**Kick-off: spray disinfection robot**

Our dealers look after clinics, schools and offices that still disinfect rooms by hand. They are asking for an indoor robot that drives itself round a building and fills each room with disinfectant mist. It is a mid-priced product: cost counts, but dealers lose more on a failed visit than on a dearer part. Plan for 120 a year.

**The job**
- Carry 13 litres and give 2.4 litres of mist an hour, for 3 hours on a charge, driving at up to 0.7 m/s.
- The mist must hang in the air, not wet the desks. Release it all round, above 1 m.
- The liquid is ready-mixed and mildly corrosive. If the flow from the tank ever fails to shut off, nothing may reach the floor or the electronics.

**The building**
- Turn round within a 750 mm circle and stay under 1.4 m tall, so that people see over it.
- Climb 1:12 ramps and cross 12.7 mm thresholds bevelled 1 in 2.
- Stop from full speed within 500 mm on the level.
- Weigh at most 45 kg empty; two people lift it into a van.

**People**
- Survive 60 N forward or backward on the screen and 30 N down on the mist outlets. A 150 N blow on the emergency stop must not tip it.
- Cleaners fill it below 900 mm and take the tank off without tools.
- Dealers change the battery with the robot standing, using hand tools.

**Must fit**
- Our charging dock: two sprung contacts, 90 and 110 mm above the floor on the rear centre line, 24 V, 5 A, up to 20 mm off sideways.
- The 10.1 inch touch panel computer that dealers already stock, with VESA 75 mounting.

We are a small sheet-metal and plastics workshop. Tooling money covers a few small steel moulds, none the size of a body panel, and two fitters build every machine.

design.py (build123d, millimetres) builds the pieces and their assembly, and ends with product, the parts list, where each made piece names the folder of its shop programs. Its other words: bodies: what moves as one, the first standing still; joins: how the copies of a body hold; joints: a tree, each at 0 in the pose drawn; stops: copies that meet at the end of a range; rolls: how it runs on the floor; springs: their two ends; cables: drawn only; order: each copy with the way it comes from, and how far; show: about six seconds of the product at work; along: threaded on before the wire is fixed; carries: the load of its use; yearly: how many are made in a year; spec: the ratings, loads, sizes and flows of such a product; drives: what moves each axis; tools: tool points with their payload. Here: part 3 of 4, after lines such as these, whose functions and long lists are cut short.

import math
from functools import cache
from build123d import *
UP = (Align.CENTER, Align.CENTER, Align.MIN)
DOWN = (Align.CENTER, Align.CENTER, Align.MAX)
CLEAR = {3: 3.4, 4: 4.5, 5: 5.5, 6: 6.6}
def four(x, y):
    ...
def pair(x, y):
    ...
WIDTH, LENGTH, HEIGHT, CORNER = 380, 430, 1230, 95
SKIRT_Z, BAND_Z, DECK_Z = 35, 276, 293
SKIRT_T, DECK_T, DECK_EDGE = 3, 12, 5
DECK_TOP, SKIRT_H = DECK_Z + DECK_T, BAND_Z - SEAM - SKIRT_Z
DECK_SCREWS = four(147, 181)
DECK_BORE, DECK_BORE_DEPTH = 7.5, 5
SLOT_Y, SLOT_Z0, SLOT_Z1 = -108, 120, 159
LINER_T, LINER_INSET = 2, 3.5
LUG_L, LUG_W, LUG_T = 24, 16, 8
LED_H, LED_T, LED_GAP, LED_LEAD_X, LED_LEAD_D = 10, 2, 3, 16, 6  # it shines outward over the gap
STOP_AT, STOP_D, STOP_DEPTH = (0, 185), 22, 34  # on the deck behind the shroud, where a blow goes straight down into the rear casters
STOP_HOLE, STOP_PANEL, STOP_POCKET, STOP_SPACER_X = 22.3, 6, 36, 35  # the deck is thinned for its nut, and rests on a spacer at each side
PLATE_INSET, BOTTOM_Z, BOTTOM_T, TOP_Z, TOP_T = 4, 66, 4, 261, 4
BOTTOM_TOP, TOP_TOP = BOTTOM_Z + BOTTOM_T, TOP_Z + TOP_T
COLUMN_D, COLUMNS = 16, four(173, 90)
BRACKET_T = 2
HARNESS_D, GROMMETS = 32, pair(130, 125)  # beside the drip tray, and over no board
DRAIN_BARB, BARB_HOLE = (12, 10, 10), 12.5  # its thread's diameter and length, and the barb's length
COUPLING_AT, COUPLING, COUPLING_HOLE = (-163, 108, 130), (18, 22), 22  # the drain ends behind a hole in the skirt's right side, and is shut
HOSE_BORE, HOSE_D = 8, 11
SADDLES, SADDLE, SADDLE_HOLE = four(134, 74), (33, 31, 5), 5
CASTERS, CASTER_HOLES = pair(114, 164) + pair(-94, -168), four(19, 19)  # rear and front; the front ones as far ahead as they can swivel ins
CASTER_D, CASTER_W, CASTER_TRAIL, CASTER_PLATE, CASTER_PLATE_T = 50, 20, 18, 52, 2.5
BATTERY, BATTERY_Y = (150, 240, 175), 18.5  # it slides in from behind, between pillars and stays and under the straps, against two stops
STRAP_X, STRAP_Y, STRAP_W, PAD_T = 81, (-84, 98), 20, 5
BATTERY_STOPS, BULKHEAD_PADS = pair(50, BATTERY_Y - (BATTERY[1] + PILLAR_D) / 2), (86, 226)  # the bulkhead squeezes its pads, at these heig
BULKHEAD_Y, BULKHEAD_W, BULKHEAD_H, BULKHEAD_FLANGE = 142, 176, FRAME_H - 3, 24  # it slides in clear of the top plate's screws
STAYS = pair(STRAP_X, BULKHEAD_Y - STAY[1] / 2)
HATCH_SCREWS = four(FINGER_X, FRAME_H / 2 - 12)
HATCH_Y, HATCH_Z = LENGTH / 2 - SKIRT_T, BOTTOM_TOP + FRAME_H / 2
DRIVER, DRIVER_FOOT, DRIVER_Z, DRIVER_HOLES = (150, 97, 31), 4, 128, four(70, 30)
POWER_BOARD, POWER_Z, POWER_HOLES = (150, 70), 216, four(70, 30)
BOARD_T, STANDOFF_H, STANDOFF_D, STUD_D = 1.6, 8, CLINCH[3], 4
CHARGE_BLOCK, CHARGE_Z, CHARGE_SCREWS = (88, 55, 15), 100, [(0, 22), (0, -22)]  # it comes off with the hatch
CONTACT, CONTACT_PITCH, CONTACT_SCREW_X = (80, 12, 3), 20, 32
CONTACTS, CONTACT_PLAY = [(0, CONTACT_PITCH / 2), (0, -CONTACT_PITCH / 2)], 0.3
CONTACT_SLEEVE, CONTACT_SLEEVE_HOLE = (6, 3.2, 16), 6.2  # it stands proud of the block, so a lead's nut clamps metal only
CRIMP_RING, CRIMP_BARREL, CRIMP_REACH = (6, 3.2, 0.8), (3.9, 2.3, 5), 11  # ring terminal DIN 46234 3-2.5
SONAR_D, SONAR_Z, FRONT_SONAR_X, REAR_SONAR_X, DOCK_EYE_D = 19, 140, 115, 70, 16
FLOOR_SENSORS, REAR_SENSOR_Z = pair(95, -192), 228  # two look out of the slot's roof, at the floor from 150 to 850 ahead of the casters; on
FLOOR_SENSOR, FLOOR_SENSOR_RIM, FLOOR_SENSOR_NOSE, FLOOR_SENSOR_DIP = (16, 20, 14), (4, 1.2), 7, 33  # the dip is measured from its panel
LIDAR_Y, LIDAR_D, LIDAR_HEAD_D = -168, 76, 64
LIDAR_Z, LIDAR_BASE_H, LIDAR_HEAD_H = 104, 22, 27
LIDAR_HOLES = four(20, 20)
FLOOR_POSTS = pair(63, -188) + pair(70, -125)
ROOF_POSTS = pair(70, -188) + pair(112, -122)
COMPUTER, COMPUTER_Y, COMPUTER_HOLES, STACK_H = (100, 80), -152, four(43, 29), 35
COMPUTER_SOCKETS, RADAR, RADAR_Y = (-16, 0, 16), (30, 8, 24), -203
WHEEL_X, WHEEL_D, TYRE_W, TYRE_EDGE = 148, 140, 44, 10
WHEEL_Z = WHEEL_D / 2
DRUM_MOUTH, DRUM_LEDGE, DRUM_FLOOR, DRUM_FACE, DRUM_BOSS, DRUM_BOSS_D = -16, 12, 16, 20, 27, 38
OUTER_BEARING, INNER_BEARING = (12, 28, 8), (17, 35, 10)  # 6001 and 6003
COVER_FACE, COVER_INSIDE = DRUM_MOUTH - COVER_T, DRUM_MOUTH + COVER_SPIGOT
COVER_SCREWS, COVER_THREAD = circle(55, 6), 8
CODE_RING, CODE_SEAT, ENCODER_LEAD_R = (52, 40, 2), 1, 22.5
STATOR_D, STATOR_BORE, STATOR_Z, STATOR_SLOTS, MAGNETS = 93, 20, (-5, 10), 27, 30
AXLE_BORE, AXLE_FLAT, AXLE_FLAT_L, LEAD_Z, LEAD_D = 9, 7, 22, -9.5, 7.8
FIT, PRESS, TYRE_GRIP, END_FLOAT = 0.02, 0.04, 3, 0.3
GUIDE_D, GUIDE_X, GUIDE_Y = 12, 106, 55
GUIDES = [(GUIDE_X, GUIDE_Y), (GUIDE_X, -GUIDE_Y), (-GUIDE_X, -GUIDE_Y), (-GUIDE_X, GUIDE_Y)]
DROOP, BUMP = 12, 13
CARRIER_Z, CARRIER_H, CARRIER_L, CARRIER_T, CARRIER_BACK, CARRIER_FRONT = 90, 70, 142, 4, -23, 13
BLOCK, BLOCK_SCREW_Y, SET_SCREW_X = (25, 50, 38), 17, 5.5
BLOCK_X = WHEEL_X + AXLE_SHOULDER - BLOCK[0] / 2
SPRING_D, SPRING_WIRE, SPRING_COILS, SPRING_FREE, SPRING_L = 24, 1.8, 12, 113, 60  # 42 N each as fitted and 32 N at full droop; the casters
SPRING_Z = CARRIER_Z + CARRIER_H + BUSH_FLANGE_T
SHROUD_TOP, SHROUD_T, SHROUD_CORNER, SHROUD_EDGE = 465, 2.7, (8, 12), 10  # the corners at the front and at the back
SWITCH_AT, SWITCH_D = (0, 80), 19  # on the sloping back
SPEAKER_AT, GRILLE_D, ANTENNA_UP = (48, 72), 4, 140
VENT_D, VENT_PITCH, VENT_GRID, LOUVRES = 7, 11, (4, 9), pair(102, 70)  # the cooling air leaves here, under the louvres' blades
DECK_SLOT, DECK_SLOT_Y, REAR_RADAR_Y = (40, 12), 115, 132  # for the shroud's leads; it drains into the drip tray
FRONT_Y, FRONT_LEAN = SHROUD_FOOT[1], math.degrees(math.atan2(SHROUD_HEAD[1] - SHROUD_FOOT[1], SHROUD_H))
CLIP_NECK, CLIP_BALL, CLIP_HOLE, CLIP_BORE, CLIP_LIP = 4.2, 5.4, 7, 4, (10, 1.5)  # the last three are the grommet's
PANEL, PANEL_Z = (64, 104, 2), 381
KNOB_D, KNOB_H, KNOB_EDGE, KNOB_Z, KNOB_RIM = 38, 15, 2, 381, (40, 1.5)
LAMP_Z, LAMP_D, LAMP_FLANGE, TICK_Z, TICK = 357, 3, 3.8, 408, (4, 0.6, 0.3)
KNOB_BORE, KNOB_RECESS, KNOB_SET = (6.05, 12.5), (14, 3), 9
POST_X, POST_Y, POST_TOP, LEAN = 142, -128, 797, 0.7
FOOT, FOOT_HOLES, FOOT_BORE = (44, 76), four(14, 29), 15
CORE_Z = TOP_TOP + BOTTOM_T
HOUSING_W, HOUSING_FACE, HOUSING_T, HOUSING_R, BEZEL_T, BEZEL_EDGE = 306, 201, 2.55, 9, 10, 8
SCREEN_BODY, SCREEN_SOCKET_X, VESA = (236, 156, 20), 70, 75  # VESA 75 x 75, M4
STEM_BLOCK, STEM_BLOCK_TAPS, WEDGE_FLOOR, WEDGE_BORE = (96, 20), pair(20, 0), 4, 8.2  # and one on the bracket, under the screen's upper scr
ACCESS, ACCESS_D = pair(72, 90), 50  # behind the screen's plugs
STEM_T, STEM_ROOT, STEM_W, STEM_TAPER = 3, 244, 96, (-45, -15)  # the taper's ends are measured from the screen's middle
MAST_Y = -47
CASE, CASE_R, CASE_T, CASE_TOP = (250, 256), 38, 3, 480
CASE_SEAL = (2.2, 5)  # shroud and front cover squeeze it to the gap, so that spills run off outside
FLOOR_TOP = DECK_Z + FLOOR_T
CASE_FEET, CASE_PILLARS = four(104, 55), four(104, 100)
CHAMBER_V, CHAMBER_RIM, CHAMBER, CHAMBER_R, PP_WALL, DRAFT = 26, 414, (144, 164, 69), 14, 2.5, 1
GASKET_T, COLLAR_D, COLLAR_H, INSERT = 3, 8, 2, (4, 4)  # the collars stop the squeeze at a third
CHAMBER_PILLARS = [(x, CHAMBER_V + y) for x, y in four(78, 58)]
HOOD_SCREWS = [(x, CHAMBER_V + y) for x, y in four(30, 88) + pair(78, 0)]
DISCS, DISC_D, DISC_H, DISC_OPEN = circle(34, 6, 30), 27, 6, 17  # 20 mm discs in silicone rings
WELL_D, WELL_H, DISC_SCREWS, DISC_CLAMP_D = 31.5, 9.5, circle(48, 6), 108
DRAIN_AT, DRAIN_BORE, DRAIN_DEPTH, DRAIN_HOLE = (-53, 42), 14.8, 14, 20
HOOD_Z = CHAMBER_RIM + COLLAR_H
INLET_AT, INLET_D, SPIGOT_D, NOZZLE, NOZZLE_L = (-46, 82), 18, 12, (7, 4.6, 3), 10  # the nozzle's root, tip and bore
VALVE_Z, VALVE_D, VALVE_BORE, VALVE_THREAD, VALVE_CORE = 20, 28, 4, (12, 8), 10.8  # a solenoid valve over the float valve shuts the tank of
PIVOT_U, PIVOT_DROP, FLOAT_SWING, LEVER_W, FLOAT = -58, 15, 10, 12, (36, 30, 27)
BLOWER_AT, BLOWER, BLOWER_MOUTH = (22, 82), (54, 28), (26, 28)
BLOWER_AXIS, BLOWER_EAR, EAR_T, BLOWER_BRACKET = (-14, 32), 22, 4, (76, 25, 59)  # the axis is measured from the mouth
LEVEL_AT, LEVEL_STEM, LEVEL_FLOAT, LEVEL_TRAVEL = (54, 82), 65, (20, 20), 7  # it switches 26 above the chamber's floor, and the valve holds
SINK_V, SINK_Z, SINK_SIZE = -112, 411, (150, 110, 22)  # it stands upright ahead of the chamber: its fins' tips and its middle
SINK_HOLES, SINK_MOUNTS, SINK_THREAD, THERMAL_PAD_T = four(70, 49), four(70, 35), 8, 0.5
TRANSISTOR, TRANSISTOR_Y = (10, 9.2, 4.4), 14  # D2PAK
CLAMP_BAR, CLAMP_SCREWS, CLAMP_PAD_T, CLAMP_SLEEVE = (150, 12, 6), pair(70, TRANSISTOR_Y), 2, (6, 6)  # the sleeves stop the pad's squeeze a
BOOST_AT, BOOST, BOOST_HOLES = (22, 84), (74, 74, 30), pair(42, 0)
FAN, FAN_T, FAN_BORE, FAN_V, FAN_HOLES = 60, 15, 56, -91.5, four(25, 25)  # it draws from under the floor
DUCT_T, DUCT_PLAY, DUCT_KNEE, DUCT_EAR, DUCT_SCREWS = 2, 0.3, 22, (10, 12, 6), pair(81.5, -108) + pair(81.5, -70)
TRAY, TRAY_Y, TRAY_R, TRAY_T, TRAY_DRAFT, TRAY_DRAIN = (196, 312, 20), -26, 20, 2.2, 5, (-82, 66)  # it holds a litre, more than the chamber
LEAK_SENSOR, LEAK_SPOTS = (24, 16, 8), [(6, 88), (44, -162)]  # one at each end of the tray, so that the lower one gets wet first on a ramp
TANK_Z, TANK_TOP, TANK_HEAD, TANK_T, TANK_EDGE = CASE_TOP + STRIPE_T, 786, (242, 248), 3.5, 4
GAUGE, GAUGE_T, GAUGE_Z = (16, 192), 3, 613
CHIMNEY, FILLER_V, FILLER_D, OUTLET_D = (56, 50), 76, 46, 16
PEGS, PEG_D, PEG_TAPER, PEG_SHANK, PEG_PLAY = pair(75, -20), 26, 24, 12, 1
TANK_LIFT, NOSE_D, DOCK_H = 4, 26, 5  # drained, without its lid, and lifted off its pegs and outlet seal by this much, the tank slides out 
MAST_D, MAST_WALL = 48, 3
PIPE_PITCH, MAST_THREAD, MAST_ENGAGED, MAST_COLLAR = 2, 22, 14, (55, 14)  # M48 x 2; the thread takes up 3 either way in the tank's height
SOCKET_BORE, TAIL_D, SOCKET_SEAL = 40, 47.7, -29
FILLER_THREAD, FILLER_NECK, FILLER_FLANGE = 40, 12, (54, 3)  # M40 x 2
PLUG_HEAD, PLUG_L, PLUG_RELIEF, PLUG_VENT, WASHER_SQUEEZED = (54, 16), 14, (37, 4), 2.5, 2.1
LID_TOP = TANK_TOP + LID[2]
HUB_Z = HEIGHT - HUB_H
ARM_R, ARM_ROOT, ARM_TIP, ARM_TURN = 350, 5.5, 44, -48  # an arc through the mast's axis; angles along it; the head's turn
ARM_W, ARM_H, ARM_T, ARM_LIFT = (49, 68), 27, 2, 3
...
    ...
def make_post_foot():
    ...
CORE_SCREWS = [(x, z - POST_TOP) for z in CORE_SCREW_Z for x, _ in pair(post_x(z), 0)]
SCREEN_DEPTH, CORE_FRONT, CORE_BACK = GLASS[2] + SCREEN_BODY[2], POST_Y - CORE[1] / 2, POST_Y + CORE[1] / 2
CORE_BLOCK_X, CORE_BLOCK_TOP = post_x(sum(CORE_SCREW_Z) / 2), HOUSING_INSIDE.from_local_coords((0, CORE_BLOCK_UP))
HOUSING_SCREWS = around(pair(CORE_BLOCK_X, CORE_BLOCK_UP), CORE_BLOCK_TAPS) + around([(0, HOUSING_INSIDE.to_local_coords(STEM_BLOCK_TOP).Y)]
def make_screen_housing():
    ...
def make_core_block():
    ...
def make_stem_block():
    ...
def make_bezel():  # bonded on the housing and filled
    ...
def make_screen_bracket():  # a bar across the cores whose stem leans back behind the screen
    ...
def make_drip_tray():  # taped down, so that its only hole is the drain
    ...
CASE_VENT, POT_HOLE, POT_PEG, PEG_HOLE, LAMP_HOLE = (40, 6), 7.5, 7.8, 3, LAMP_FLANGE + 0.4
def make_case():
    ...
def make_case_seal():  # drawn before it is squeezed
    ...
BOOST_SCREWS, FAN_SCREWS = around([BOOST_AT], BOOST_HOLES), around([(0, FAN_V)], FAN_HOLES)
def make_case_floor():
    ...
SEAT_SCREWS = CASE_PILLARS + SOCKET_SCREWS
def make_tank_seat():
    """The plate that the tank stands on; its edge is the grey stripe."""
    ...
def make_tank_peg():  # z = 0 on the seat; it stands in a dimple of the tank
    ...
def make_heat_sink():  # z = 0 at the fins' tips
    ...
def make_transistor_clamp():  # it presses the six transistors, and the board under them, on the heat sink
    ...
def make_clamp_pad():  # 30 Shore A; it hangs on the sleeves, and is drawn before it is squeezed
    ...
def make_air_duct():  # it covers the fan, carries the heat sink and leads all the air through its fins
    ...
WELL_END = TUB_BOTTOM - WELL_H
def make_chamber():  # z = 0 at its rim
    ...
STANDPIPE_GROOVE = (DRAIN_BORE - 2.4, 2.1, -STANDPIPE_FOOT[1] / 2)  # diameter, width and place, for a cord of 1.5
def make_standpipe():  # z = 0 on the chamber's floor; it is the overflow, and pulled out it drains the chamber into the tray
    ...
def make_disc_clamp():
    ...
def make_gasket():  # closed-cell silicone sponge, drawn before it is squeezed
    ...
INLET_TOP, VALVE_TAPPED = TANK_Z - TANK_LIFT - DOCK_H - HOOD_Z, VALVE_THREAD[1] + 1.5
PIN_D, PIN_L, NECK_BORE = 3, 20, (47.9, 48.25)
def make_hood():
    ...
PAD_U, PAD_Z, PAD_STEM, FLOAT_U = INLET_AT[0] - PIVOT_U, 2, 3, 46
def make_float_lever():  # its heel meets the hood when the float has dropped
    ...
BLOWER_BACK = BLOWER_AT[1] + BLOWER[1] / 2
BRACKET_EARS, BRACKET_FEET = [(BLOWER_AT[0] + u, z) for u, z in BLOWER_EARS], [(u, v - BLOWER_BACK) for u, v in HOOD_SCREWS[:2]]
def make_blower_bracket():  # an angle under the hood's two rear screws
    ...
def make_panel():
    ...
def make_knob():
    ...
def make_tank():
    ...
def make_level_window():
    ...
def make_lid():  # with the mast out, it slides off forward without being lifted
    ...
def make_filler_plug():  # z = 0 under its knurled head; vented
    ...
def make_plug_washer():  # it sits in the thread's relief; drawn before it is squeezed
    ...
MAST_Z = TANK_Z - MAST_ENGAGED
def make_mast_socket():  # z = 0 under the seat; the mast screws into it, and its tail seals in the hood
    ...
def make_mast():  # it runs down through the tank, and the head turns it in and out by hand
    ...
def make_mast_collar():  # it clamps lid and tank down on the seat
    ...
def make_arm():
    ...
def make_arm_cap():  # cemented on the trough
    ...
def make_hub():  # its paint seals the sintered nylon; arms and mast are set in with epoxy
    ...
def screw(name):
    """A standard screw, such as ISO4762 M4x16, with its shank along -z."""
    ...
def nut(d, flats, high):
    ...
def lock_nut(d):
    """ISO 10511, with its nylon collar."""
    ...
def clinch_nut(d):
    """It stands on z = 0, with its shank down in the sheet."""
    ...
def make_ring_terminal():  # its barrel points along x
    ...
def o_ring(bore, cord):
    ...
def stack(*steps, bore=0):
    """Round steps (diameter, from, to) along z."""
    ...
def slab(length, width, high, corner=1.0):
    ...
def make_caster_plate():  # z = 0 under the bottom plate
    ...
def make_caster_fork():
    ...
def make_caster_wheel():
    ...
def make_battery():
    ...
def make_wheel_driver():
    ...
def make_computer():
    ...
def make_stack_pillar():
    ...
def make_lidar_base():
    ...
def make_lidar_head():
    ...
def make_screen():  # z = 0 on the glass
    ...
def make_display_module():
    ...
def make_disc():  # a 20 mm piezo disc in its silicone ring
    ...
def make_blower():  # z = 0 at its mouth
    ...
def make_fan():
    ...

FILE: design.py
def make_thermal_pad():
    with BuildPart() as pad:
        Box(*SINK_SIZE[:2], THERMAL_PAD_T, align=DOWN)
        with Locations(*SINK_HOLES, *CLAMP_SCREWS):
            Hole(CLEAR[3] / 2)
    return pad.part


def make_transistor():  # z = 0 on the board
    wide, deep, _ = TRANSISTOR
    with BuildPart() as transistor:
        Box(*TRANSISTOR, align=UP)
        with Locations((0, deep / 2)):  # collector tab
            Box(wide, 2, 1.3, align=UP)
        with Locations(*pair(2.54, -deep / 2)):  # base and emitter
            Box(1, deep, 0.5, align=UP)
    return transistor.part


def make_lamp():  # its flange stands on z = 0
    with BuildPart() as lamp:
        Cylinder(LAMP_D / 2, 5.16, align=UP)
        fillet(lamp.edges().group_by(Axis.Z)[-1], LAMP_D / 2 - 0.01)
        Cylinder(LAMP_FLANGE / 2, 1, align=UP)
        with Locations(*pair(1.25, 0)):
            Box(0.5, 0.5, 4, align=DOWN)
    return lamp.part


def make_float():  # z = 0 under the lever
    with BuildPart() as body:
        with Locations((0, 0, -FLOAT[2])):
            add(slab(*FLOAT, 5))
        Hole(2.3 / 2, 12)
    return body.part


def make_saddle():  # z = 0 under the top plate
    wide, high, thick = SADDLE
    with BuildPart() as saddle:
        with BuildSketch(Plane.XZ):
            with Locations((0, -high / 2)):
                RectangleRounded(wide, high, 3)
                RectangleRounded(wide - 3, high - 3, 1.5, mode=Mode.SUBTRACT)
        extrude(amount=thick / 2, both=True)
        Cylinder(SADDLE_HOLE / 2 + PRESS, TOP_T + 3, align=UP)
    return saddle.part


def make_drain_barb():  # z = 0 under its flange
    d, threaded, barb = DRAIN_BARB
    return stack((d + 4, 0, 1), (d, -threaded, 0), (HOSE_BORE, -threaded - barb, -threaded), bore=HOSE_BORE - 2)


def drain_socket(body, length):
    """The mouth of a drain coupling on its body; the poppet behind it is shut."""
    with BuildPart() as socket:
        add(body)
        Cylinder(COUPLING[0] / 2, length, align=UP)
        with Locations((0, 0, length)):
            Hole(DRAIN_BARB[0] / 2, length - 4)
    return socket.part


def make_drain_coupling():  # z = 0 on its bracket
    return drain_socket(make_drain_barb(), COUPLING[1])


def make_tank_drain():  # z = 0 on the tank's back; it takes the same hose
    return drain_socket(stack((OUTLET_D - 0.1, -8, 0), (NOSE_D - 2, 0, 3), bore=HOSE_BORE), 16)


def make_feed_valve():  # z = 0 on the hood's inlet; the tank's dock sits in its mouth, and it is drawn open
    with BuildPart() as valve:
        add(stack((VALVE_THREAD[0], -VALVE_THREAD[1], 0), (VALVE_D, 0, INLET_TOP - VALVE_Z), bore=VALVE_BORE))
        with Locations((0, 0, INLET_TOP - VALVE_Z)):
            Hole((SPIGOT_D + 0.8) / 2, 10)
    return valve.part


def make_boost_converter():
    with BuildPart() as boost:
        add(slab(BOOST[0], BOOST[1], BOOST[2] - 8, 3))
        add(slab(BOOST[0] + 20, 14, 2, 3))
        with GridLocations(8, 1, 9, 1):
            Box(2, BOOST[1] - 6, BOOST[2], align=UP)
        with Locations(*BOOST_HOLES):
            Hole(CLEAR[3] / 2)
    return boost.part


def make_pot_shaft():  # 6 mm, flatted to 4.5
    with BuildPart() as shaft:
        add(stack((5.98, -3, 18), (10, -5, -3)))
        with Locations((0, -3.5, 10)):
            Box(6, 4, 10, align=UP, mode=Mode.SUBTRACT)
    return shaft.part


def make_pot_body():  # z = 0 on the inside of the case
    with BuildPart() as pot:
        add(stack((17, -9, 0), (7, 0, 8.5)))
        add(stack((6.04, -3, 9), (10.2, -5.05, -2.95)), mode=Mode.SUBTRACT)
        with Locations((0, -11, -4)):  # three tags
            Box(14, 8, 1.2)
        with Locations((POT_PEG, 0, -2)):
            Cylinder(PEG_HOLE / 2 - 0.2, 4.5, align=UP)
    return pot.part


def make_stop_button():  # z = 0 on the deck
    with BuildPart() as button:
        add(stack((STOP_D, -16, 0), (21.6, -STOP_DEPTH, -16), (29, 0, 6), (20, 6, 14), (40, 14, 26)))
        fillet(button.edges().group_by(Axis.Z)[-1], 6)
    return button.part


def make_tank_outlet():  # z = 0 under the tank; its sprung poppet shuts as soon as it leaves the dock's pin
    return stack((OUTLET_D - 0.1, 0, 14), (NOSE_D, -TANK_LIFT, 0), bore=8)


def make_tank_dock():  # z = 0 on the feed valve; its lip is drawn before the outlet squeezes it
    with BuildPart() as dock:
        add(stack((SPIGOT_D + 1, -8, 0), (18, 0, DOCK_H + 1.2), bore=8))
        with Locations((0, 0, 1.5)):
            Cylinder(7, DOCK_H, align=UP, mode=Mode.SUBTRACT)
        Box(9, 1.5, 6, align=DOWN)
        Cylinder(1.5, DOCK_H + TANK_LIFT - 0.5, align=UP)
    return dock.part


def make_level_switch():  # z = 0 under the hood
    upper = 1.5 - LEVEL_STEM + LEVEL_FLOAT[1] + LEVEL_TRAVEL
    return stack((8, -LEVEL_STEM, 12), (16, -3, 0), (12, -LEVEL_STEM, 1.5 - LEVEL_STEM), (12, upper, upper + 1.5))


def make_floor_sensor():  # z = 0 on its panel; it looks toward -y and away from the panel
    (wide, deep, high), (rim, rim_t) = FLOOR_SENSOR, FLOOR_SENSOR_RIM
    brow = (FLOOR_SENSOR_NOSE - rim_t) * math.tan(math.radians(FLOOR_SENSOR_DIP)) - deep / 2
    with BuildPart() as sensor:
        add(slab(wide + 2 * rim, deep + 2 * rim, rim_t, 3))
        with Locations((0, 0, -high)):
            add(slab(*FLOOR_SENSOR))
        with BuildSketch(Plane.YZ):
            Polygon((deep / 2, rim_t), (0, FLOOR_SENSOR_NOSE), (brow, FLOOR_SENSOR_NOSE), (-deep / 2, rim_t), align=None)
        extrude(amount=wide / 2, both=True)
    return sensor.part


def make_guide_screw():
    with BuildPart() as part:
        add(screw("ISO7380 M6x16"))
        Cylinder(13.6 / 2, 0.9, align=UP)
    return part.part


# ======================================================================== Assembly

# Screws that end in a metal thread carry a pre-applied locking patch, which their names leave out
STEEL_SCREWS = {
    "Column screw": "ISO7380 M6x16", "Caster screw": "ISO7380 M5x10", "Foot screw": "ISO7380 M5x12", "Block screw": "ISO4762 M5x45",
    "Axle set screw": "ISO4026 M5x12", "Cover screw": "ISO7045 M3x10", "Pillar screw": "ISO7380 M4x12", "Bracket screw": "ISO7380 M4x6",
    "Bulkhead screw": "ISO7380 M4x10", "Board screw": "ISO7045 M3x6", "Lug screw": "ISO7380 M4x12",
    "Hatch screw": "ISO10642 M3x8", "Deck screw": "ISO4762 M4x16", "Screen screw": "ISO4762 M4x8", "Core screw": "ISO7380 M4x40",
    "Stem screw": "ISO4762 M4x12", "Housing screw": "ISO7380 M4x10",
}
STAINLESS_SCREWS = {
    "Case screw": "ISO7380 M4x16", "Seat screw": "ISO10642 M4x16", "Duct screw": "ISO7045 M3x12", "Atomizer screw": "ISO7045 M3x8", "Hood screw": "ISO7045 M3x6",
    "Blower screw": "ISO7380 M4x8", "Sunk screw": "ISO10642 M3x25", "Tapping screw": "TAPPING 2.9x9.5", "Float screw": "TAPPING 2.9x13",
    "Fan screw": "ISO7045 M3x20", "Clamp screw": "ISO7045 M3x20", "Knob set screw": "ISO4026 M3x10",
}
SCREWS = STEEL_SCREWS | STAINLESS_SCREWS
X, Y, Z, NX, NY, NZ = (1, 0, 0), (0, 1, 0), (0, 0, 1), (-1, 0, 0), (0, -1, 0), (0, 0, -1)


def on(z, points, way=Z, frame=Location()):
    """Places on the level z of a frame, looking up or down."""
    return [frame * facing((x, y, z), way, X) for x, y in points]


def fixed(name, places):
    return [place * screw(SCREWS[name]) for place in places]


def many(piece, places):
    return [place * piece for place in places]


def both(place):
    """A place on the left, and the same turned half round to the right."""
    return [place, Rotation(0, 0, 180) * place]


HUBS = both(facing((WHEEL_X, 0, WHEEL_Z), X, Y))
SIDES = both(Location())
MAST = Location((0, MAST_Y, 0))
BACK = Location((0, 0, DECK_TOP)) * SHROUD_BACK.location
DISPLAY = Location((0, 0, POST_TOP)) * SCREEN.location
FACE = Location((0, FRONT_Y, DECK_TOP), (-FRONT_LEAN, 0, 0)) * Pos(Y=-FRONT_Y)
CHARGE = facing((0, HATCH_Y - CHARGE_BLOCK[2], CHARGE_Z), Y, NX)
CRIMPS = [place * Rotation(0, 0, turn) for place, turn in zip(on(CHARGE_BLOCK[2] - CONTACT_SLEEVE[2], TERMINAL_SCREWS, NZ, CHARGE), (-90, 0))]  # plus points up, minus inward
CHARGE_NUTS = [crimp * Pos(Z=CRIMP_RING[2]) for crimp in CRIMPS] + on(0, [p for p in CONTACT_SCREWS + CHARGE_SCREWS if p not in TERMINAL_SCREWS], NZ, CHARGE)
REAR = facing((0, HATCH_Y, HATCH_Z), Y, NX)
POWER = facing((0, BULKHEAD_Y + STANDOFF_H, POWER_Z), Y, NX)
DRIVE = facing((0, BULKHEAD_Y + BRACKET_T, DRIVER_Z), Y, NX)
STACK = Location((0, COMPUTER_Y, SLOT_Z1 + STANDOFF_H))
CONTROL = STACK * Location((0, 0, BOARD_T + STACK_H))
COOLER = MAST * facing((0, SINK_V, SINK_Z), Y, NX)
OSCILLATOR = COOLER * Pos(Z=SINK_SIZE[2] + THERMAL_PAD_T)
CLAMP = OSCILLATOR * Pos(0, TRANSISTOR_Y, BOARD_T + CLAMP_SLEEVE[1])
NAPE = Location((0, 0, POST_TOP)) * HOUSING_REAR.location
STOP = Location((*STOP_AT, DECK_TOP))
FLOOR_EYES = [facing((x, y, SLOT_Z1), NZ, NX) for x, y in FLOOR_SENSORS] + [REAR * Pos(0, REAR_SENSOR_Z - HATCH_Z, SKIRT_T)]
DIAL = facing((0, MAST_Y - CASE[1] / 2, KNOB_Z), NY, X)
PIVOT = (PIVOT_U, MAST_Y + INLET_AT[1], HOOD_Z - PIVOT_DROP)
DROPPED = Location(PIVOT, (0, FLOAT_SWING, 0))  # the chamber is dry
HEAD = MAST * Location((0, 0, HUB_Z), (0, 0, ARM_TURN))
ARMS = [HEAD * Location((0, 0, ARM_LIFT), (0, 0, 90 * k)) for k in range(4)]
HOOD_TOP, CLAMP_Z = HOOD_Z + PP_WALL, CHAMBER_RIM + WELL_END - BRACKET_T
KNOB_OUT, STRAP_Z = PANEL[2] + 1, BOTTOM_TOP + RODS["long_pillar"][1]
AXLE_SCREWS = [(BLOCK_X, BLOCK_SCREW_Y), (BLOCK_X, -BLOCK_SCREW_Y)]
BARBS = [Pos(Y=TRAY_Y) * Pos(*TRAY_DRAIN, TOP_TOP + TRAY_T), facing(COUPLING_AT, NX, Y)]
SPIGOTS = [barb * facing((0, 0, -DRAIN_BARB[1] - DRAIN_BARB[2]), NZ) for barb in BARBS]
DRAIN = MAST * Pos(*DRAIN_AT, CHAMBER_RIM - CHAMBER[2])
LEVEL = MAST * Pos(*LEVEL_AT, HOOD_Z)
PLUG = MAST * Pos(0, FILLER_V, TANK_TOP + FILLER_FLANGE[1] + WASHER_SQUEEZED)
EARS = MAST * facing((0, BLOWER_BACK, HOOD_TOP), NY, X)


def leaning(z):
    """The places of the left and right post at a height."""
    return [facing((s * post_x(z), POST_Y, z), (-s * math.sin(math.radians(LEAN)), 0, math.cos(math.radians(LEAN))), (math.cos(math.radians(LEAN)), 0, s * math.sin(math.radians(LEAN)))) for s in (1, -1)]


if __name__ == "__main__":
    assembly = Compound(children=[
        # Chassis
        Location((0, 0, BOTTOM_Z)) * make_bottom_plate(),  # Bottom plate-1
        Location((0, 0, TOP_Z)) * make_top_plate(),  # Top plate-1
        *many(make_column(), on(BOTTOM_TOP, COLUMNS)),  # Column
        *many(make_guide(), on(BOTTOM_TOP, GUIDES)),  # Guide
        *fixed("Column screw", on(BOTTOM_Z, COLUMNS, NZ) + on(TOP_TOP, COLUMNS)),  # Column screw
        *many(make_guide_screw(), on(BOTTOM_Z, GUIDES, NZ) + on(TOP_TOP, GUIDES)),  # Guide screw
        *many(make_caster_plate(), on(BOTTOM_Z, CASTERS)),  # Caster plate
        *many(make_caster_fork(), on(BOTTOM_Z, CASTERS)),  # Caster fork
        *many(make_caster_wheel(), [facing((x, y + CASTER_TRAIL, CASTER_D / 2), X) for x, y in CASTERS]),  # Caster wheel
        *fixed("Caster screw", on(BOTTOM_Z - CASTER_PLATE_T, CASTER_SCREWS, NZ)),  # Caster screw
        *many(clinch_nut(5), on(BOTTOM_TOP, CASTER_SCREWS) + on(TOP_Z, FOOT_SCREWS, NZ) + [p for side in SIDES for p in on(CARRIER_Z + CARRIER_T, AXLE_SCREWS, Z, side)]),  # Large clinch nut
        *many(clinch_nut(4), [facing((x, CORE_FRONT - STEM_T, POST_TOP + z), NY) for x, z in CORE_SCREWS] + on(-BRACKET_T, BRACKET_EARS, NZ, EARS)),  # Clinch nut
        *many(clinch_nut(3), on(-BRACKET_T, HATCH_SCREWS, NZ, REAR)),  # Small clinch nut
        # Hub wheels
        *many(make_axle(), HUBS),  # Axle
        *many(stack((LEAD_D + 0.3, AXLE_BORE / 2 + 0.1, 11.2), bore=6.6), [hub * facing((0, 0, LEAD_Z), way) for hub in HUBS for way in (NY, Y)]),  # Lead grommet
        *many(make_stator(), HUBS),  # Stator
        *many(make_wheel_encoder(), [hub * Pos(Z=STATOR_Z[1]) for hub in HUBS]),  # Wheel encoder
        *many(make_drum(), HUBS),  # Drum
        *many(make_magnet_ring(), [hub * Pos(Z=DRUM_LEDGE) for hub in HUBS]),  # Magnet ring
        *many(make_wheel_cover(), HUBS),  # Wheel cover
        *many(ring(*CODE_RING), [hub * Pos(Z=DRUM_FLOOR - CODE_RING[2]) for hub in HUBS]),  # Encoder ring
        *many(make_tyre(), HUBS),  # Tyre
        *many(ring(17.1, OUTER_BEARING[0], OUTER_BEARING[2], 0.3), [hub * Pos(Z=DRUM_FLOOR) for hub in HUBS]),  # Drum bearing inner ring
        *many(ring(OUTER_BEARING[1], 17.7, OUTER_BEARING[2], 0.3), [hub * Pos(Z=DRUM_FLOOR) for hub in HUBS]),  # Drum bearing outer ring
        *many(ring(22.8, INNER_BEARING[0], INNER_BEARING[2], 0.3), [hub * Pos(Z=COVER_SEAT) for hub in HUBS]),  # Cover bearing inner ring
        *many(ring(INNER_BEARING[1], 23.3, INNER_BEARING[2], 0.3), [hub * Pos(Z=COVER_SEAT) for hub in HUBS]),  # Cover bearing outer ring
        *fixed("Cover screw", [p for hub in HUBS for p in on(COVER_FACE, COVER_SCREWS, NZ, hub)]),  # Cover screw
        # Suspension
        *many(make_carrier(), both(Location((GUIDE_X, 0, CARRIER_Z)))),  # Carrier
        *many(make_axle_block(), both(Location((BLOCK_X, 0, CARRIER_Z - BLOCK[2])))),  # Axle block
        *fixed("Block screw", [p for side in SIDES for p in on(CARRIER_Z - BLOCK[2], AXLE_SCREWS, NZ, side)]),  # Block screw
        *fixed("Axle set screw", [p for side in SIDES for p in on(WHEEL_Z - AXLE_FLAT - 12, around([(BLOCK_X, 0)], pair(SET_SCREW_X, 0)), NZ, side)]),  # Axle set screw
        *many(make_bush(), on(CARRIER_Z + CARRIER_H, GUIDES, NZ)),  # Bush
        *many(make_buffer(), on(BOTTOM_TOP, GUIDES) + on(SPRING_Z + BUMP, GUIDES)),  # Buffer
        *many(make_spring(), on(SPRING_Z, GUIDES)),  # Spring
        *many(make_spring_seat(), on(SPRING_Z + SPRING_L, GUIDES)),  # Spring seat
        # Battery and power
        Location((0, BATTERY_Y, BOTTOM_TOP)) * make_battery(),  # Battery-1
        *many(make_battery_pad(), on(STRAP_Z - PAD_T, [(0, y) for y in STRAP_Y]) + [facing((0, BULKHEAD_Y, z), NY, X) for z in BULKHEAD_PADS]),  # Battery pad
        *many(make_battery_strap(), on(STRAP_Z, [(0, y) for y in STRAP_Y])),  # Battery strap
        *many(make_long_pillar(), on(BOTTOM_TOP, STRAP_POSTS) + on(FLOOR_TOP, CASE_PILLARS, Z, MAST)),  # Long pillar
        Location((0, BULKHEAD_Y, BOTTOM_TOP)) * make_bulkhead(),  # Bulkhead-1
        DRIVE * make_wheel_driver(),  # Wheel driver-1
        *many(stack((3, 0, 10)), on(-BRACKET_T, DRIVER_HOLES, Z, DRIVE)),  # Driver stud
        *many(make_stay(), on(TOP_Z, STAYS) + on(BOTTOM_TOP, STAYS, NZ)),  # Stay
        *fixed("Bulkhead screw", [facing((x, BULKHEAD_Y + BRACKET_T, BOTTOM_TOP + z), Y) for x, z in BULKHEAD_EARS]),  # Bulkhead screw
        POWER * make_power_board(),  # Power board-1
        *many(ring(STANDOFF_D, 3, STANDOFF_H), on(-STANDOFF_H, POWER_HOLES, Z, POWER) + on(-STANDOFF_H, COMPUTER_HOLES, Z, STACK)),  # Standoff
        CHARGE * make_charge_block(),  # Charge block-1
        *many(make_charge_contact(), on(CHARGE_BLOCK[2], CONTACTS, Z, CHARGE)),  # Charge contact
        *fixed("Sunk screw", on(CHARGE_BLOCK[2] + CONTACT[2], CONTACT_SCREWS + CHARGE_SCREWS, Z, CHARGE)),  # Sunk screw
        *many(ring(*CONTACT_SLEEVE), on(CHARGE_BLOCK[2], TERMINAL_SCREWS, NZ, CHARGE)),  # Contact sleeve
        *many(make_ring_terminal(), CRIMPS),  # Ring terminal
        *many(lock_nut(3), CHARGE_NUTS + on(DRIVER_FOOT, DRIVER_HOLES, Z, DRIVE)),  # Small nut
        # Lidar slot and computers
        Location((0, LIDAR_Y, BOTTOM_TOP)) * make_lidar_bracket(),  # Lidar bracket-1
        Location((0, LIDAR_Y, LIDAR_Z)) * make_lidar_base(),  # Lidar base-1
        Location((0, LIDAR_Y, LIDAR_Z + LIDAR_BASE_H + 0.5)) * make_lidar_head(),  # Lidar head-1

        Location((0, 0, SLOT_Z0 - LINER_T)) * make_slot_floor(),  # Slot floor-1
        Location((0, 0, SLOT_Z1)) * make_slot_roof(),  # Slot roof-1
        *many(stack((STUD_D, 0, 10)), on(SLOT_Z0, FLOOR_POSTS, NZ) + on(SLOT_Z1, ROOF_POSTS)),  # Stud
        *many(make_floor_post(), on(BOTTOM_TOP, FLOOR_POSTS)),  # Floor post
        *many(make_roof_post(), on(SLOT_Z1 + LINER_T, ROOF_POSTS)),  # Roof post
        STACK * make_computer(),  # Computer-1
        *many(make_stack_pillar(), on(BOARD_T, COMPUTER_HOLES, Z, STACK)),  # Stack pillar
        CONTROL * make_control_board(),  # Control board-1
        *many(stack((SONAR_D - 0.3, -20, 0), (23, 0, 1.5)), [facing((x, SLOT_Y, z), NY) for x, z in pair(FRONT_SONAR_X, SONAR_Z)] + [facing((x, LENGTH / 2, z), Y) for x, z in pair(REAR_SONAR_X, SONAR_Z)]),  # Range sensor
        *many(slab(*RADAR), [Location((0, RADAR_Y, SLOT_Z1 + LINER_T)), Location((0, REAR_RADAR_Y, DECK_TOP)), *[Location((x, y, DECK_TOP), (0, 0, 90)) for x, y in pair(140, 20)]]),  # Presence sensor
        *fixed("Board screw", on(BOARD_T, POWER_HOLES, Z, POWER) + on(BOARD_T, COMPUTER_HOLES, Z, CONTROL) + on(LIDAR_Z - BRACKET_T, around([(0, LIDAR_Y)], LIDAR_HOLES), NZ)),  # Board screw
        *fixed("Pillar screw", on(BOTTOM_Z, BOTTOM_POSTS, NZ) + on(STRAP_Z + BOTTOM_T, STRAP_POSTS) + on(TOP_TOP, ROOF_POSTS) + on(TOP_Z, SPACERS, NZ) + on(TOP_TOP, STAYS)),  # Pillar screw
        *many(make_floor_sensor(), FLOOR_EYES),  # Floor sensor
        facing((0, LENGTH / 2, SONAR_Z), Y) * stack((DOCK_EYE_D - 0.3, -20, 0), (DOCK_EYE_D + 4, 0, 1.5)),  # Dock receiver-1
        *fixed("Bracket screw", on(BOTTOM_TOP + BRACKET_T, HAT_SCREWS + DRAIN_SCREWS)),  # Bracket screw
        *many(make_spacer(), on(TOP_TOP, SPACERS) + on(BOTTOM_TOP, BATTERY_STOPS)),  # Spacer
        *many(stack((38, -2, 0), (HARNESS_D, 0, TOP_T), (38, TOP_T, TOP_T + 2), bore=27), on(TOP_Z, GROMMETS)),  # Grommet
        *many(stack((FOOT_BORE + 5, -2, 0), (FOOT_BORE + 0.5, 0, TOP_T + BOTTOM_T), bore=11), on(TOP_Z, FEET)),  # Post grommet
        *many(make_saddle(), on(TOP_Z, SADDLES)),  # Cable saddle
        Location((0, TRAY_Y, TOP_TOP)) * make_drip_tray(),  # Drip tray-1
        *many(slab(*LEAK_SENSOR), on(TOP_TOP + TRAY_T, LEAK_SPOTS)),  # Leak sensor
        BARBS[0] * make_drain_barb(),  # Drain barb-1
        Location((*COUPLING_AT[:2], BOTTOM_TOP)) * make_drain_bracket(),  # Drain bracket-1
        BARBS[1] * make_drain_coupling(),  # Drain coupling-1
        *many(nut(DRAIN_BARB[0], 16, 3), [barb * facing((0, 0, -grip), NZ) for barb, grip in zip(BARBS, (TRAY_T + TOP_T, BRACKET_T))]),  # Drain barb nut
        *many(ring(HOSE_D + 1.2, HOSE_BORE, 5), [spigot * Pos(Z=-5) for spigot in SPIGOTS]),  # Hose clip
        # Base covers
        Location((0, 0, SKIRT_Z)) * make_skirt(),  # Skirt-1
        *many(make_lug(), [Location((*p, BOTTOM_Z - LUG_T), (0, 0, a)) for p, a in SKIRT_LUGS]),  # Lug
        *fixed("Lug screw", on(BOTTOM_Z - LUG_T, LUG_SCREWS, NZ)),  # Lug screw
        REAR * make_hatch(),  # Hatch-1
        *fixed("Hatch screw", on(SKIRT_T, HATCH_SCREWS, Z, REAR)),  # Hatch screw
        Location((0, 0, BAND_Z)) * make_light_band(),  # Light band-1
        Location((0, 0, BAND_Z)) * make_light_carrier(),  # Light carrier-1
        Location((0, 0, (BAND_Z + DECK_Z - LED_H) / 2)) * make_led_strip(),  # LED strip-1
        Location((0, 0, DECK_Z)) * make_deck(),  # Deck-1
        *fixed("Deck screw", on(DECK_TOP - DECK_BORE_DEPTH, DECK_SCREWS)),  # Deck screw
        STOP * make_stop_button(),  # Stop button-1
        STOP * Pos(Z=-STOP_PANEL - 4) * nut(STOP_D, 27, 4),  # Stop button nut-1
        # Shroud
        Location((0, 0, DECK_TOP)) * make_shroud(),  # Shroud-1
        *many(make_louvre(), on(0, LOUVRES, Z, BACK)),  # Louvre
        FACE * make_front_cover(),  # Front cover-1
        FACE * make_left_cover_clip(),  # Left cover clip-1
        FACE * make_right_cover_clip(),  # Right cover clip-1
        *many(stack((CLIP_LIP[0], -CLIP_LIP[1], 0), (CLIP_HOLE + 0.2, 0, SHROUD_T), (CLIP_LIP[0], SHROUD_T, SHROUD_T + CLIP_LIP[1]), bore=CLIP_BORE), [FACE * facing((x, FRONT_Y, z), Y) for x, z in CLIP_HOLES]),  # Cover grommet
        BACK * Pos(*SWITCH_AT) * stack((SWITCH_D, -16, 0), (17, -32, -16), (22, 0, 2), (15, 2, 3)),  # Main switch-1
        BACK * Pos(*SWITCH_AT, -SHROUD_T - 3) * nut(SWITCH_D, 22, 3),  # Main switch nut-1
        BACK * Pos(*SPEAKER_AT, -SHROUD_T - 0.1) * stack((45, -5, 0), (26, -15, -5)),  # Speaker-1
        BACK * Pos(0, ANTENNA_UP, -SHROUD_T - 0.9) * slab(50, 12, 0.8),  # Antenna-1
        # Posts and screen
        *many(make_post_foot(), on(TOP_TOP, FEET)),  # Post foot
        *many(make_post_core(), [leaning(CORE_Z)[0], leaning(CORE_Z)[1] * Rotation(0, 0, 180)]),  # Post core
        *fixed("Foot screw", on(CORE_Z, FOOT_SCREWS)),  # Foot screw
        *many(make_post(), [leaning(SHROUD_TOP)[0], leaning(SHROUD_TOP)[1] * Rotation(0, 0, 180)]),  # Post
        DISPLAY * make_screen_housing(),  # Screen housing-1
        Location((0, 0, POST_TOP)) * make_screen_bracket(),  # Screen bracket-1
        *many(make_core_block(), [facing((x, CORE_BACK, POST_TOP + z), Y, NX) for x, z in pair(CORE_BLOCK_X, CORE_BLOCK_TOP.Z)]),  # Core block
        DISPLAY * facing((0, VESA / 2, -SCREEN_DEPTH - STEM_T), NZ, NX) * make_stem_block(),  # Stem block-1
        *fixed("Housing screw", on(0, HOUSING_SCREWS, Z, NAPE)),  # Housing screw
        *many(stack((ACCESS_D + 6, 0, 2), (ACCESS_D, -HOUSING_T, 0), (ACCESS_D + 3, -HOUSING_T - 1.5, -HOUSING_T)), on(0, ACCESS, Z, NAPE)),  # Blanking grommet
        DISPLAY * make_bezel(),  # Bezel-1
        DISPLAY * make_screen(),  # Screen-1
        DISPLAY * make_display_module(),  # Display module-1
        *fixed("Screen screw", on(-SCREEN_DEPTH - STEM_T, pair(VESA / 2, -VESA / 2), NZ, DISPLAY)),  # Screen screw
        *fixed("Stem screw", on(-SCREEN_DEPTH - STEM_T - WEDGE_FLOOR, pair(VESA / 2, VESA / 2), NZ, DISPLAY)),  # Stem screw
        *fixed("Core screw", [facing((x, CORE_BACK + WEDGE_FLOOR, POST_TOP + z), Y) for x, z in CORE_SCREWS]),  # Core screw
        # Atomizer
        MAST * Pos(Z=DECK_Z) * make_case(),  # Case-1
        MAST * Pos(Z=SHROUD_TOP - CASE_SEAL[1]) * make_case_seal(),  # Case seal-1
        MAST * Pos(Z=DECK_Z) * make_case_floor(),  # Case floor-1
        *many(make_chamber_pillar(), on(FLOOR_TOP, CHAMBER_PILLARS, Z, MAST)),  # Chamber pillar
        *fixed("Case screw", on(DECK_Z, CASE_PILLARS + CHAMBER_PILLARS, NZ, MAST) + on(HOOD_TOP, CHAMBER_PILLARS, Z, MAST) + on(FLOOR_TOP, CASE_FEET, Z, MAST)),  # Case screw
        MAST * Pos(Z=FLOOR_TOP) * make_air_duct(),  # Air duct-1
        *fixed("Duct screw", on(FLOOR_TOP + DUCT_EAR[2], DUCT_SCREWS, Z, MAST)),  # Duct screw
        COOLER * make_heat_sink(),  # Heat sink-1
        OSCILLATOR * make_thermal_pad(),  # Thermal pad-1
        OSCILLATOR * make_oscillator_board(),  # Oscillator board-1
        *many(make_transistor(), on(BOARD_T, [(x, TRANSISTOR_Y) for x in STAGES], Z, OSCILLATOR)),  # Power transistor
        *many(ring(CLAMP_SLEEVE[0], 3.2, CLAMP_SLEEVE[1]), on(BOARD_T, CLAMP_SCREWS, Z, OSCILLATOR)),  # Clamp sleeve
        CLAMP * Pos(Z=-CLAMP_PAD_T) * make_clamp_pad(),  # Clamp pad-1
        CLAMP * make_transistor_clamp(),  # Transistor clamp-1
        *fixed("Clamp screw", on(BOARD_T + CLAMP_SLEEVE[1] + CLAMP_BAR[2], CLAMP_SCREWS, Z, OSCILLATOR)),  # Clamp screw
        MAST * Pos(*BOOST_AT, FLOOR_TOP) * make_boost_converter(),  # Boost converter-1
        *fixed("Atomizer screw", on(BOARD_T, SINK_HOLES, Z, OSCILLATOR) + on(-DUCT_T, SINK_MOUNTS, NZ, COOLER) + on(FLOOR_TOP + 2, BOOST_SCREWS, Z, MAST) + on(HOOD_TOP + BRACKET_T, HOOD_SCREWS[:2], Z, MAST)),  # Atomizer screw
        MAST * Pos(0, FAN_V, FLOOR_TOP) * make_fan(),  # Cooling fan-1
        *fixed("Fan screw", on(FLOOR_TOP + FAN_T, FAN_SCREWS, Z, MAST)),  # Fan screw
        MAST * Pos(Z=CHAMBER_RIM) * make_chamber(),  # Chamber-1
        *many(make_disc(), on(CLAMP_Z + BRACKET_T, DISCS, Z, MAST)),  # Piezo disc
        MAST * Pos(Z=CLAMP_Z) * make_disc_clamp(),  # Disc clamp-1
        *fixed("Tapping screw", on(CLAMP_Z, DISC_SCREWS, NZ, MAST)),  # Tapping screw
        *many(stack((INSERT[0], -INSERT[1], 0), bore=3), on(HOOD_Z, HOOD_SCREWS, Z, MAST)),  # Insert
        MAST * Pos(Z=CHAMBER_RIM + (COLLAR_H - GASKET_T) / 2) * make_gasket(),  # Gasket-1
        MAST * Pos(Z=HOOD_Z) * make_hood(),  # Hood-1
        MAST * Pos(*BLOWER_AT, HOOD_TOP) * make_blower(),  # Blower-1
        MAST * Pos(0, BLOWER_BACK, HOOD_TOP) * make_blower_bracket(),  # Blower bracket-1
        *fixed("Blower screw", on(EAR_T, BRACKET_EARS, Z, EARS)),  # Blower screw
        *fixed("Hood screw", on(HOOD_TOP, HOOD_SCREWS[2:], Z, MAST)),  # Hood screw
        DRAIN * make_standpipe(),  # Standpipe-1
        DRAIN * Pos(Z=STANDPIPE_GROOVE[2]) * o_ring(12, 1.5),  # Standpipe seal-1
        MAST * Pos(*INLET_AT, HOOD_Z + VALVE_Z) * make_feed_valve(),  # Feed valve-1
        MAST * Pos(*INLET_AT, HOOD_Z + INLET_TOP) * make_tank_dock(),  # Tank dock-1
        LEVEL * make_level_switch(),  # Level switch-1
        LEVEL * Pos(Z=1.5 - LEVEL_STEM) * ring(LEVEL_FLOAT[0], 8.6, LEVEL_FLOAT[1]),  # Level float-1
        MAST * Pos(*LEVEL_AT, HOOD_TOP) * nut(8, 13, 4),  # Level switch nut-1
        DROPPED * make_float_lever(),  # Float lever-1
        DROPPED * Pos(FLOAT_U, 0, -PAD_Z) * make_float(),  # Float-1
        *fixed("Float screw", [DROPPED * Pos(FLOAT_U, 0, PAD_Z)]),  # Float screw
        DROPPED * Pos(PAD_U, 0, PAD_Z) * stack((9, 0, PIVOT_DROP - NOZZLE_L - PAD_Z), (PAD_STEM + 0.3, -2 * PAD_Z, 0), (PAD_STEM + 1, -2 * PAD_Z - 1.5, -2 * PAD_Z)),  # Valve pad-1
        facing(PIVOT, Y) * Pos(Z=-PIN_L / 2) * stack((PIN_D, 0, PIN_L)),  # Float pin-1
        DIAL * Pos(0, PANEL_Z - KNOB_Z) * make_panel(),  # Panel-1
        DIAL * Pos(0, LAMP_Z - KNOB_Z, -1) * make_lamp(),  # Lamp-1
        DIAL * Pos(Z=-CASE_T) * make_pot_body(),  # Potentiometer body-1
        DIAL * Pos(Z=-CASE_T) * make_pot_shaft(),  # Potentiometer shaft-1
        DIAL * Pos(Z=PANEL[2]) * nut(7, 10, 2),  # Potentiometer nut-1
        DIAL * Pos(Z=KNOB_OUT) * make_knob(),  # Knob-1
        *fixed("Knob set screw", [DIAL * facing((0, -1.5 - 10, KNOB_OUT + KNOB_SET), NY)]),  # Knob set screw
        MAST * Pos(Z=CASE_TOP) * make_tank_seat(),  # Tank seat-1
        *many(make_tank_peg(), on(TANK_Z, PEGS, Z, MAST)),  # Tank peg
        *fixed("Seat screw", on(TANK_Z, SEAT_SCREWS, Z, MAST)),  # Seat screw
        # Tank, mast and head
        MAST * Pos(Z=TANK_Z) * make_tank(),  # Tank-1
        MAST * Pos(Z=TANK_Z) * GAUGE_PLANE.location * Pos(Z=-GAUGE_T - 0.2) * make_level_window(),  # Level window-1
        MAST * Pos(*INLET_AT, TANK_Z) * make_tank_outlet(),  # Tank outlet-1
        MAST * Pos(Z=TANK_Z) * TANK_DRAIN_PLANE.location * make_tank_drain(),  # Tank drain-1
        MAST * Pos(0, FILLER_V, TANK_TOP) * stack((FILLER_D - 0.1, -FILLER_NECK, 0), (FILLER_FLANGE[0], 0, FILLER_FLANGE[1]), bore=FILLER_THREAD),  # Filler neck-1
        MAST * Pos(Z=TANK_TOP) * make_lid(),  # Lid-1
        PLUG * make_filler_plug(),  # Filler plug-1
        PLUG * Pos(Z=-GASKET_T) * make_plug_washer(),  # Plug washer-1
        MAST * Pos(Z=CASE_TOP) * make_mast_socket(),  # Mast socket-1
        MAST * Pos(Z=CASE_TOP + SOCKET_SEAL) * o_ring(44, 2),  # Mast seal-1
        MAST * Pos(Z=MAST_Z) * make_mast(),  # Mast-1
        MAST * Pos(Z=LID_TOP) * make_mast_collar(),  # Mast collar-1
        HEAD * make_hub(),  # Hub-1
        *many(make_arm(), ARMS),  # Arm
        *many(make_arm_cap(), [arm * Pos(Z=ARM_H - ARM_T) for arm in ARMS]),  # Arm cap
    ])


# ======================================================================== Product

def made(material, finish, *names):
    return {name: {"folder": name.lower().replace(" ", "_"), "material": material, "finish": finish} for name in names}


def bought(name, finish, grams, material=None, threads=()):
    return {"bought": name, "finish": finish, "grams": grams, **({"material": material} if material else {}), **({"threads": list(threads)} if threads else {})}


def thread(male, d, pitch, z0, z1, at=(0, 0)):
    return {"male": male, "d": d, "pitch": pitch, "from": [*at, z0], "to": [*at, z1]}


def copies(name, first, last=None):
    return [f"{name}-{n}" for n in range(first, (last or first) + 1)]


def put(names, way=None, travel=30):
    return {"put": names if isinstance(names, list) else [names], **({"from": list(way), "travel": travel} if way else {})}


def steer(names, *moves):
    """Straight moves, from its place outward."""
    return put(names) | {"path": [list(move) for move in moves]}


def group(name, *steps):
    return {"group": name, "steps": list(steps)}


def point(frame, x=0.0, y=0.0, z=0.0):
    return [round(v, 3) for v in (frame * Pos(x, y, z)).position]


def along(frame, way=Z):
    return [round(v, 5) for v in (frame * Pos(*way)).position - frame.position]


WHITE, SILVER, GREY, BLACK = "#f1f0f5 paint", "#b4b6bd paint", "#70747c plastic", "black plastic"
CASTER, LIDAR = "swivel caster 50 mm, polyurethane, 40 kg", "2D lidar 5 V 2 W, 18 m, with brushless spindle motor"
PANEL_COMPUTER = "10.1 inch open-frame touch panel computer with camera, 12 V 8 W"
MOTOR, POT = "frameless outrunner motor 93 x 18, 24 V 100 W, 4 N m, with Hall sensors in its slots", "potentiometer 16 mm, 10 k, 6 mm flatted shaft"
ENCODER, LEVEL_SWITCH = "incremental magnetic ring encoder 4096 counts, 5 V", "vertical reed float switch M8 x 65, 24 V 0.5 A, with sealing washer"
PIECES = {
    **made("mild steel S235", "black paint", "Bottom plate", "Top plate", "Post foot", "Post core"),
    **made("mild steel S235", "zinc steel", "Carrier", "Bulkhead", "Lidar bracket", "Battery strap", "Screen bracket", "Drain bracket"),
    **made("aluminium 6061-T6", "aluminium", "Column", "Guide", "Spacer", "Floor post", "Roof post", "Chamber pillar", "Long pillar", "Stay", "Axle block", "Drum", "Wheel cover",
           "Core block", "Stem block"),
    **made("aluminium 6063-T6", "aluminium", "Heat sink"),
    **made("aluminium 5052-H32", SILVER, "Slot floor", "Slot roof"),
    **made("steel C45", "blackened steel", "Axle"),
    **made("spring steel", "blackened steel", "Spring"),
    **made("stainless steel 304", "stainless steel", "Disc clamp", "Blower bracket", "Transistor clamp"),
    **made("brass C260", "nickel", "Charge contact"),
    **made("acetal (POM)", "white plastic", "Bush", "Spring seat"),
    **made("acetal (POM)", BLACK, "Charge block"),
    **made("rubber NR", "black rubber", "Buffer"),
    **made("foam", "black rubber", "Battery pad"),  # EPDM sponge
    **made("foam", "white rubber", "Gasket", "Plug washer"),  # silicone sponge
    **made("silicone", "red rubber", "Clamp pad"),
    **made("ABS", SILVER, "Skirt", "Hatch"),
    **made("ABS", WHITE, "Deck", "Shroud", "Front cover", "Post", "Screen housing", "Bezel"),
    **made("ABS", "#f1f0f5 plastic", "Lug", "Tank peg", "Case", "Case floor", "Drip tray", "Knob", "Arm", "Arm cap", "Light carrier"),
    **made("ABS", GREY, "Tank seat", "Lid"),
    **made("PA12", WHITE, "Hub"),
    **made("PA12", "white plastic", "Air duct", "Louvre", "Left cover clip", "Right cover clip"),
    **made("PP", "#f1f0f5 plastic", "Tank", "Chamber", "Hood", "Standpipe", "Float lever"),
    **made("PP", "#2c2e34 plastic", "Level window"),
    **made("PP", GREY, "Filler plug"),
    **made("PVC", "#dcd8ee plastic", "Mast", "Mast socket", "Mast collar"),
    **made("acrylic", "#d2fbff plastic", "Light band"),
    **made("acrylic", "#1e1f2a plastic", "Panel"),
    **made("FR4", "green", "Power board", "Control board", "Oscillator board"),
    **{name: {"bought": standard} for name, standard in STEEL_SCREWS.items()},

    **{name: {"bought": standard, "material": "stainless steel 316", "finish": "stainless steel"}
       for name, standard in (STAINLESS_SCREWS | {"Small nut": "ISO10511 M3"}).items()},
    "Small clinch nut": {"bought": "CLINCH M3"},
    "Clinch nut": {"bought": "CLINCH M4"},
    "Large clinch nut": {"bought": "CLINCH M5"},
    "Insert": {"bought": "INSERT M3x4"},
    "Standoff": {"bought": "STANDOFF M3x8"},
    "Driver stud": {"bought": "STUD M3x10"},  # flush on the battery's side
    "Stud": {"bought": "STUD M4x10"},
    "Float pin": bought("grooved pin ISO 8745 3 x 20", "stainless steel", 1, "stainless steel 316"),
    "Mast seal": {"bought": "ORING 44x2", "material": "rubber EPDM"},
    "Standpipe seal": {"bought": "ORING 12x1.5", "material": "rubber EPDM"},
    "Lamp": {"bought": "LED 3", "finish": "#8a93a6 plastic"},
    "Case seal": bought("self-adhesive EPDM sponge tape 5 x 2.2", "white rubber", 3, "foam"),
    "Guide screw": bought("flanged button head screw ISO 7380-2 M6 x 16", "zinc steel", 5, threads=[thread(True, 6, 1, 0, -16)]),
    **{f"Drum bearing {r} ring": {"bought": "BEARING 6001"} for r in ("inner", "outer")},
    **{f"Cover bearing {r} ring": {"bought": "BEARING 6003"} for r in ("inner", "outer")},
    "Caster plate": bought(CASTER, "zinc steel", 70),
    "Caster fork": bought(CASTER, "zinc steel", 70),
    "Caster wheel": bought(CASTER, "black rubber", 50),
    "Stator": bought(MOTOR, "copper", 720),
    "Magnet ring": bought(MOTOR, "steel", 250),
    "Wheel encoder": bought(ENCODER, "green plastic", 10),
    "Encoder ring": bought(ENCODER, BLACK, 8),
    "Tyre": bought("press-on soft rubber tyre 140 x 44", "black rubber", 240),
    "Battery": bought("lithium battery pack 24 V 40 Ah with protection board, thermistor and RS485 port", "#24508c plastic", 8000),
    "Contact sleeve": bought("brass spacer sleeve 6 x 3.2 x 16, nickel-plated", "nickel", 2.7, "brass C360"),
    "Ring terminal": bought("crimp ring terminal DIN 46234 3-2.5, tinned", "nickel", 0.6, "copper"),
    "Wheel driver": bought("dual hub servo driver 24 V, 2 x 15 A, CAN, which brakes on a current-limited ramp when its enable input drops and shorts the phases when it has no supply", "black paint", 430),
    "Computer": bought("single-board computer 5 V 10 W with heat sink and Wi-Fi", BLACK, 160),
    "Stack pillar": bought("hexagon pillar M3 x 35, male and female", "brass", 5, threads=[thread(True, 3, 0.5, 0, -6), thread(False, 3, 0.5, STACK_H, STACK_H - 7)]),
    "Lidar base": bought(LIDAR, "#15161c plastic", 130, threads=[thread(False, 3, 0.5, 0, 6, p) for p in LIDAR_HOLES]),
    "Lidar head": bought(LIDAR, "#15161c plastic", 60),
    "Range sensor": bought("ultrasonic range sensor 5 V, RS485, with adhesive flange", BLACK, 15),
    "Floor sensor": bought("time-of-flight drop and obstacle sensor, 8 x 8 zones, 45 degrees, 5 V, RS485, with adhesive flange", BLACK, 14),
    "Dock receiver": bought("infrared dock beacon receiver 5 V, RS485, with adhesive flange", BLACK, 8),
    "Presence sensor": bought("24 GHz presence radar 5 V 0.4 W, potted, IP67, self-adhesive", BLACK, 8),
    "Leak sensor": bought("spot leak detector 5 V, RS485, potted, IP67, self-adhesive", BLACK, 6),
    "Grommet": bought("rubber grommet for a 32 mm hole", "black rubber", 4, "rubber EPDM"),
    "Cover grommet": bought("rubber grommet for a 7 mm hole, 4 mm bore", "black rubber", 0.3, "rubber EPDM"),
    "Display module": bought(PANEL_COMPUTER, "#38383a plastic", 200),
    "Cable saddle": bought("push-mount wire saddle 30 x 28, with a barbed peg", "white plastic", 1, "PA6"),
    "Post grommet": bought("split rubber sleeve grommet for a 15 mm hole", "black rubber", 1, "rubber EPDM"),  # it goes in after the plugs have passed
    "Blanking grommet": bought("blanking grommet for a 50 mm hole", "white rubber", 12, "rubber EPDM"),
    "Lead grommet": bought("silicone sleeve grommet for an 8 mm hole", "white rubber", 0.1, "silicone"),
    "Drain barb": bought("bulkhead hose barb 8 mm, M12 x 1, with sealing washer", "white plastic", 2, "PP", [thread(True, DRAIN_BARB[0], 1, 0, -DRAIN_BARB[1])]),
    "Drain coupling": bought("panel-mount bayonet hose coupling M12 x 1, self-closing, with 8 mm barb", "white plastic", 7, "PP", [thread(True, DRAIN_BARB[0], 1, 0, -DRAIN_BARB[1])]),
    "Drain barb nut": bought("panel nut M12 x 1", "white plastic", 1, "PP", [thread(False, DRAIN_BARB[0], 1, 0, 3)]),
    "Hose clip": bought("ear clamp for an 11 mm hose", "stainless steel", 1.2, "stainless steel 304"),  # drawn as one ring with the hose's end that it squeezes
    "LED strip": bought("self-adhesive COB LED strip 24 V 8 W, 1.4 m, splash-proof", "#b8f4ff plastic", 60),
    "Stop button": bought("emergency stop button 22 mm, latching, NC, 24 V 3 A, IP65", "red plastic", 45, threads=[thread(True, STOP_D, 1, 0, -16)]),
    "Stop button nut": bought("panel nut M22 x 1", BLACK, 3, threads=[thread(False, STOP_D, 1, 0, 4)]),
    "Main switch": bought("latching push switch 19 mm, 24 V 5 A, IP67", "stainless steel", 25, threads=[thread(True, SWITCH_D, 1, 0, -16)]),
    "Main switch nut": bought("panel nut M19 x 1", "nickel", 3, threads=[thread(False, SWITCH_D, 1, 0, 3)]),
    "Speaker": bought("waterproof speaker 45 mm, 4 ohm 3 W, with adhesive sealing ring", BLACK, 30),
    "Antenna": bought("self-adhesive Wi-Fi antenna", BLACK, 2),
    "Screen": bought(PANEL_COMPUTER, "#141416 plastic", 550, threads=[thread(False, 4, 0.7, -SCREEN_DEPTH, 8 - SCREEN_DEPTH, p) for p in four(VESA / 2, VESA / 2)]),
    "Thermal pad": bought("self-adhesive thermal pad 150 x 110 x 0.5, conductivity 5 W/mK, insulating, glass-reinforced", "grey rubber", 21),
    "Power transistor": bought("NPN power transistor BU406, 200 V 7 A, TO-263", BLACK, 1.5),
    "Clamp sleeve": bought("spacer sleeve 6 x 3.2 x 6", "stainless steel", 1, "stainless steel 304"),
    "Boost converter": bought("potted step-up converter 24 V to 48 V, 5 A, IP67", "aluminium", 290),
    "Cooling fan": bought("fan 60 x 15, 12 V 2 W", BLACK, 35),
    "Piezo disc": bought("ultrasonic atomizer disc 20 mm, 1.7 MHz, 48 V 31 W, glass-faced, in a silicone ring", "white rubber", 5, "silicone"),
    "Blower": bought("splash-proof radial blower 60 x 28, 12 V 4 W", BLACK, 55),
    "Level switch": bought(LEVEL_SWITCH, "white plastic", 9, "PP", [thread(True, 8, 1.25, 0, 12)]),
    "Level float": bought(LEVEL_SWITCH, "white plastic", 4, "PP"),
    "Level switch nut": bought("panel nut M8", "white plastic", 1, "PP", [thread(False, 8, 1.25, 0, 4)]),
    "Float": bought("hollow float 36 x 30 x 27 with a blind screw boss", "white plastic", 4, "PP"),
    "Valve pad": bought("push-in silicone bumper 9 x 3, 30 Shore A, with a barbed stem", "white rubber", 0.3, "silicone"),
    "Potentiometer body": bought(POT, "zinc steel", 7, threads=[thread(True, 7, 0.75, 0, 8.5)]),
    "Potentiometer shaft": bought(POT, "aluminium", 2),
    "Potentiometer nut": bought("panel nut M7 x 0.75", "zinc steel", 1, threads=[thread(False, 7, 0.75, 0, 2)]),
    "Tank outlet": bought("spin-weld humidifier tank outlet with a self-closing poppet", "white plastic", 6, "PP"),
    "Tank drain": bought("spin-weld bayonet hose coupling, self-closing", "white plastic", 5, "PP"),
    "Feed valve": bought("coaxial solenoid valve 12 V 2 W, normally closed, direct-acting, 4 mm seat, M12 x 1 outlet with sealing washer", BLACK, 70, "PP", [thread(True, VALVE_THREAD[0], 1, 0, -VALVE_THREAD[1])]),
    "Tank dock": bought("humidifier tank dock: lip seal with opening pin", "white rubber", 2, "silicone"),
    "Filler neck": bought("spin-weld filler neck M40 x 2", "white plastic", 7, "PP", [thread(False, FILLER_THREAD, PIPE_PITCH, FILLER_FLANGE[1], -FILLER_NECK)]),
}
PIECES["Filler plug"]["threads"] = [thread(True, FILLER_THREAD, PIPE_PITCH, -PLUG_RELIEF[1], -PLUG_L)]
PIECES["Hood"]["threads"] = [thread(False, VALVE_THREAD[0], 1, VALVE_Z, VALVE_Z - VALVE_TAPPED, INLET_AT)]
PIECES["Mast"]["threads"] = [thread(True, MAST_D, PIPE_PITCH, 0, MAST_THREAD)]
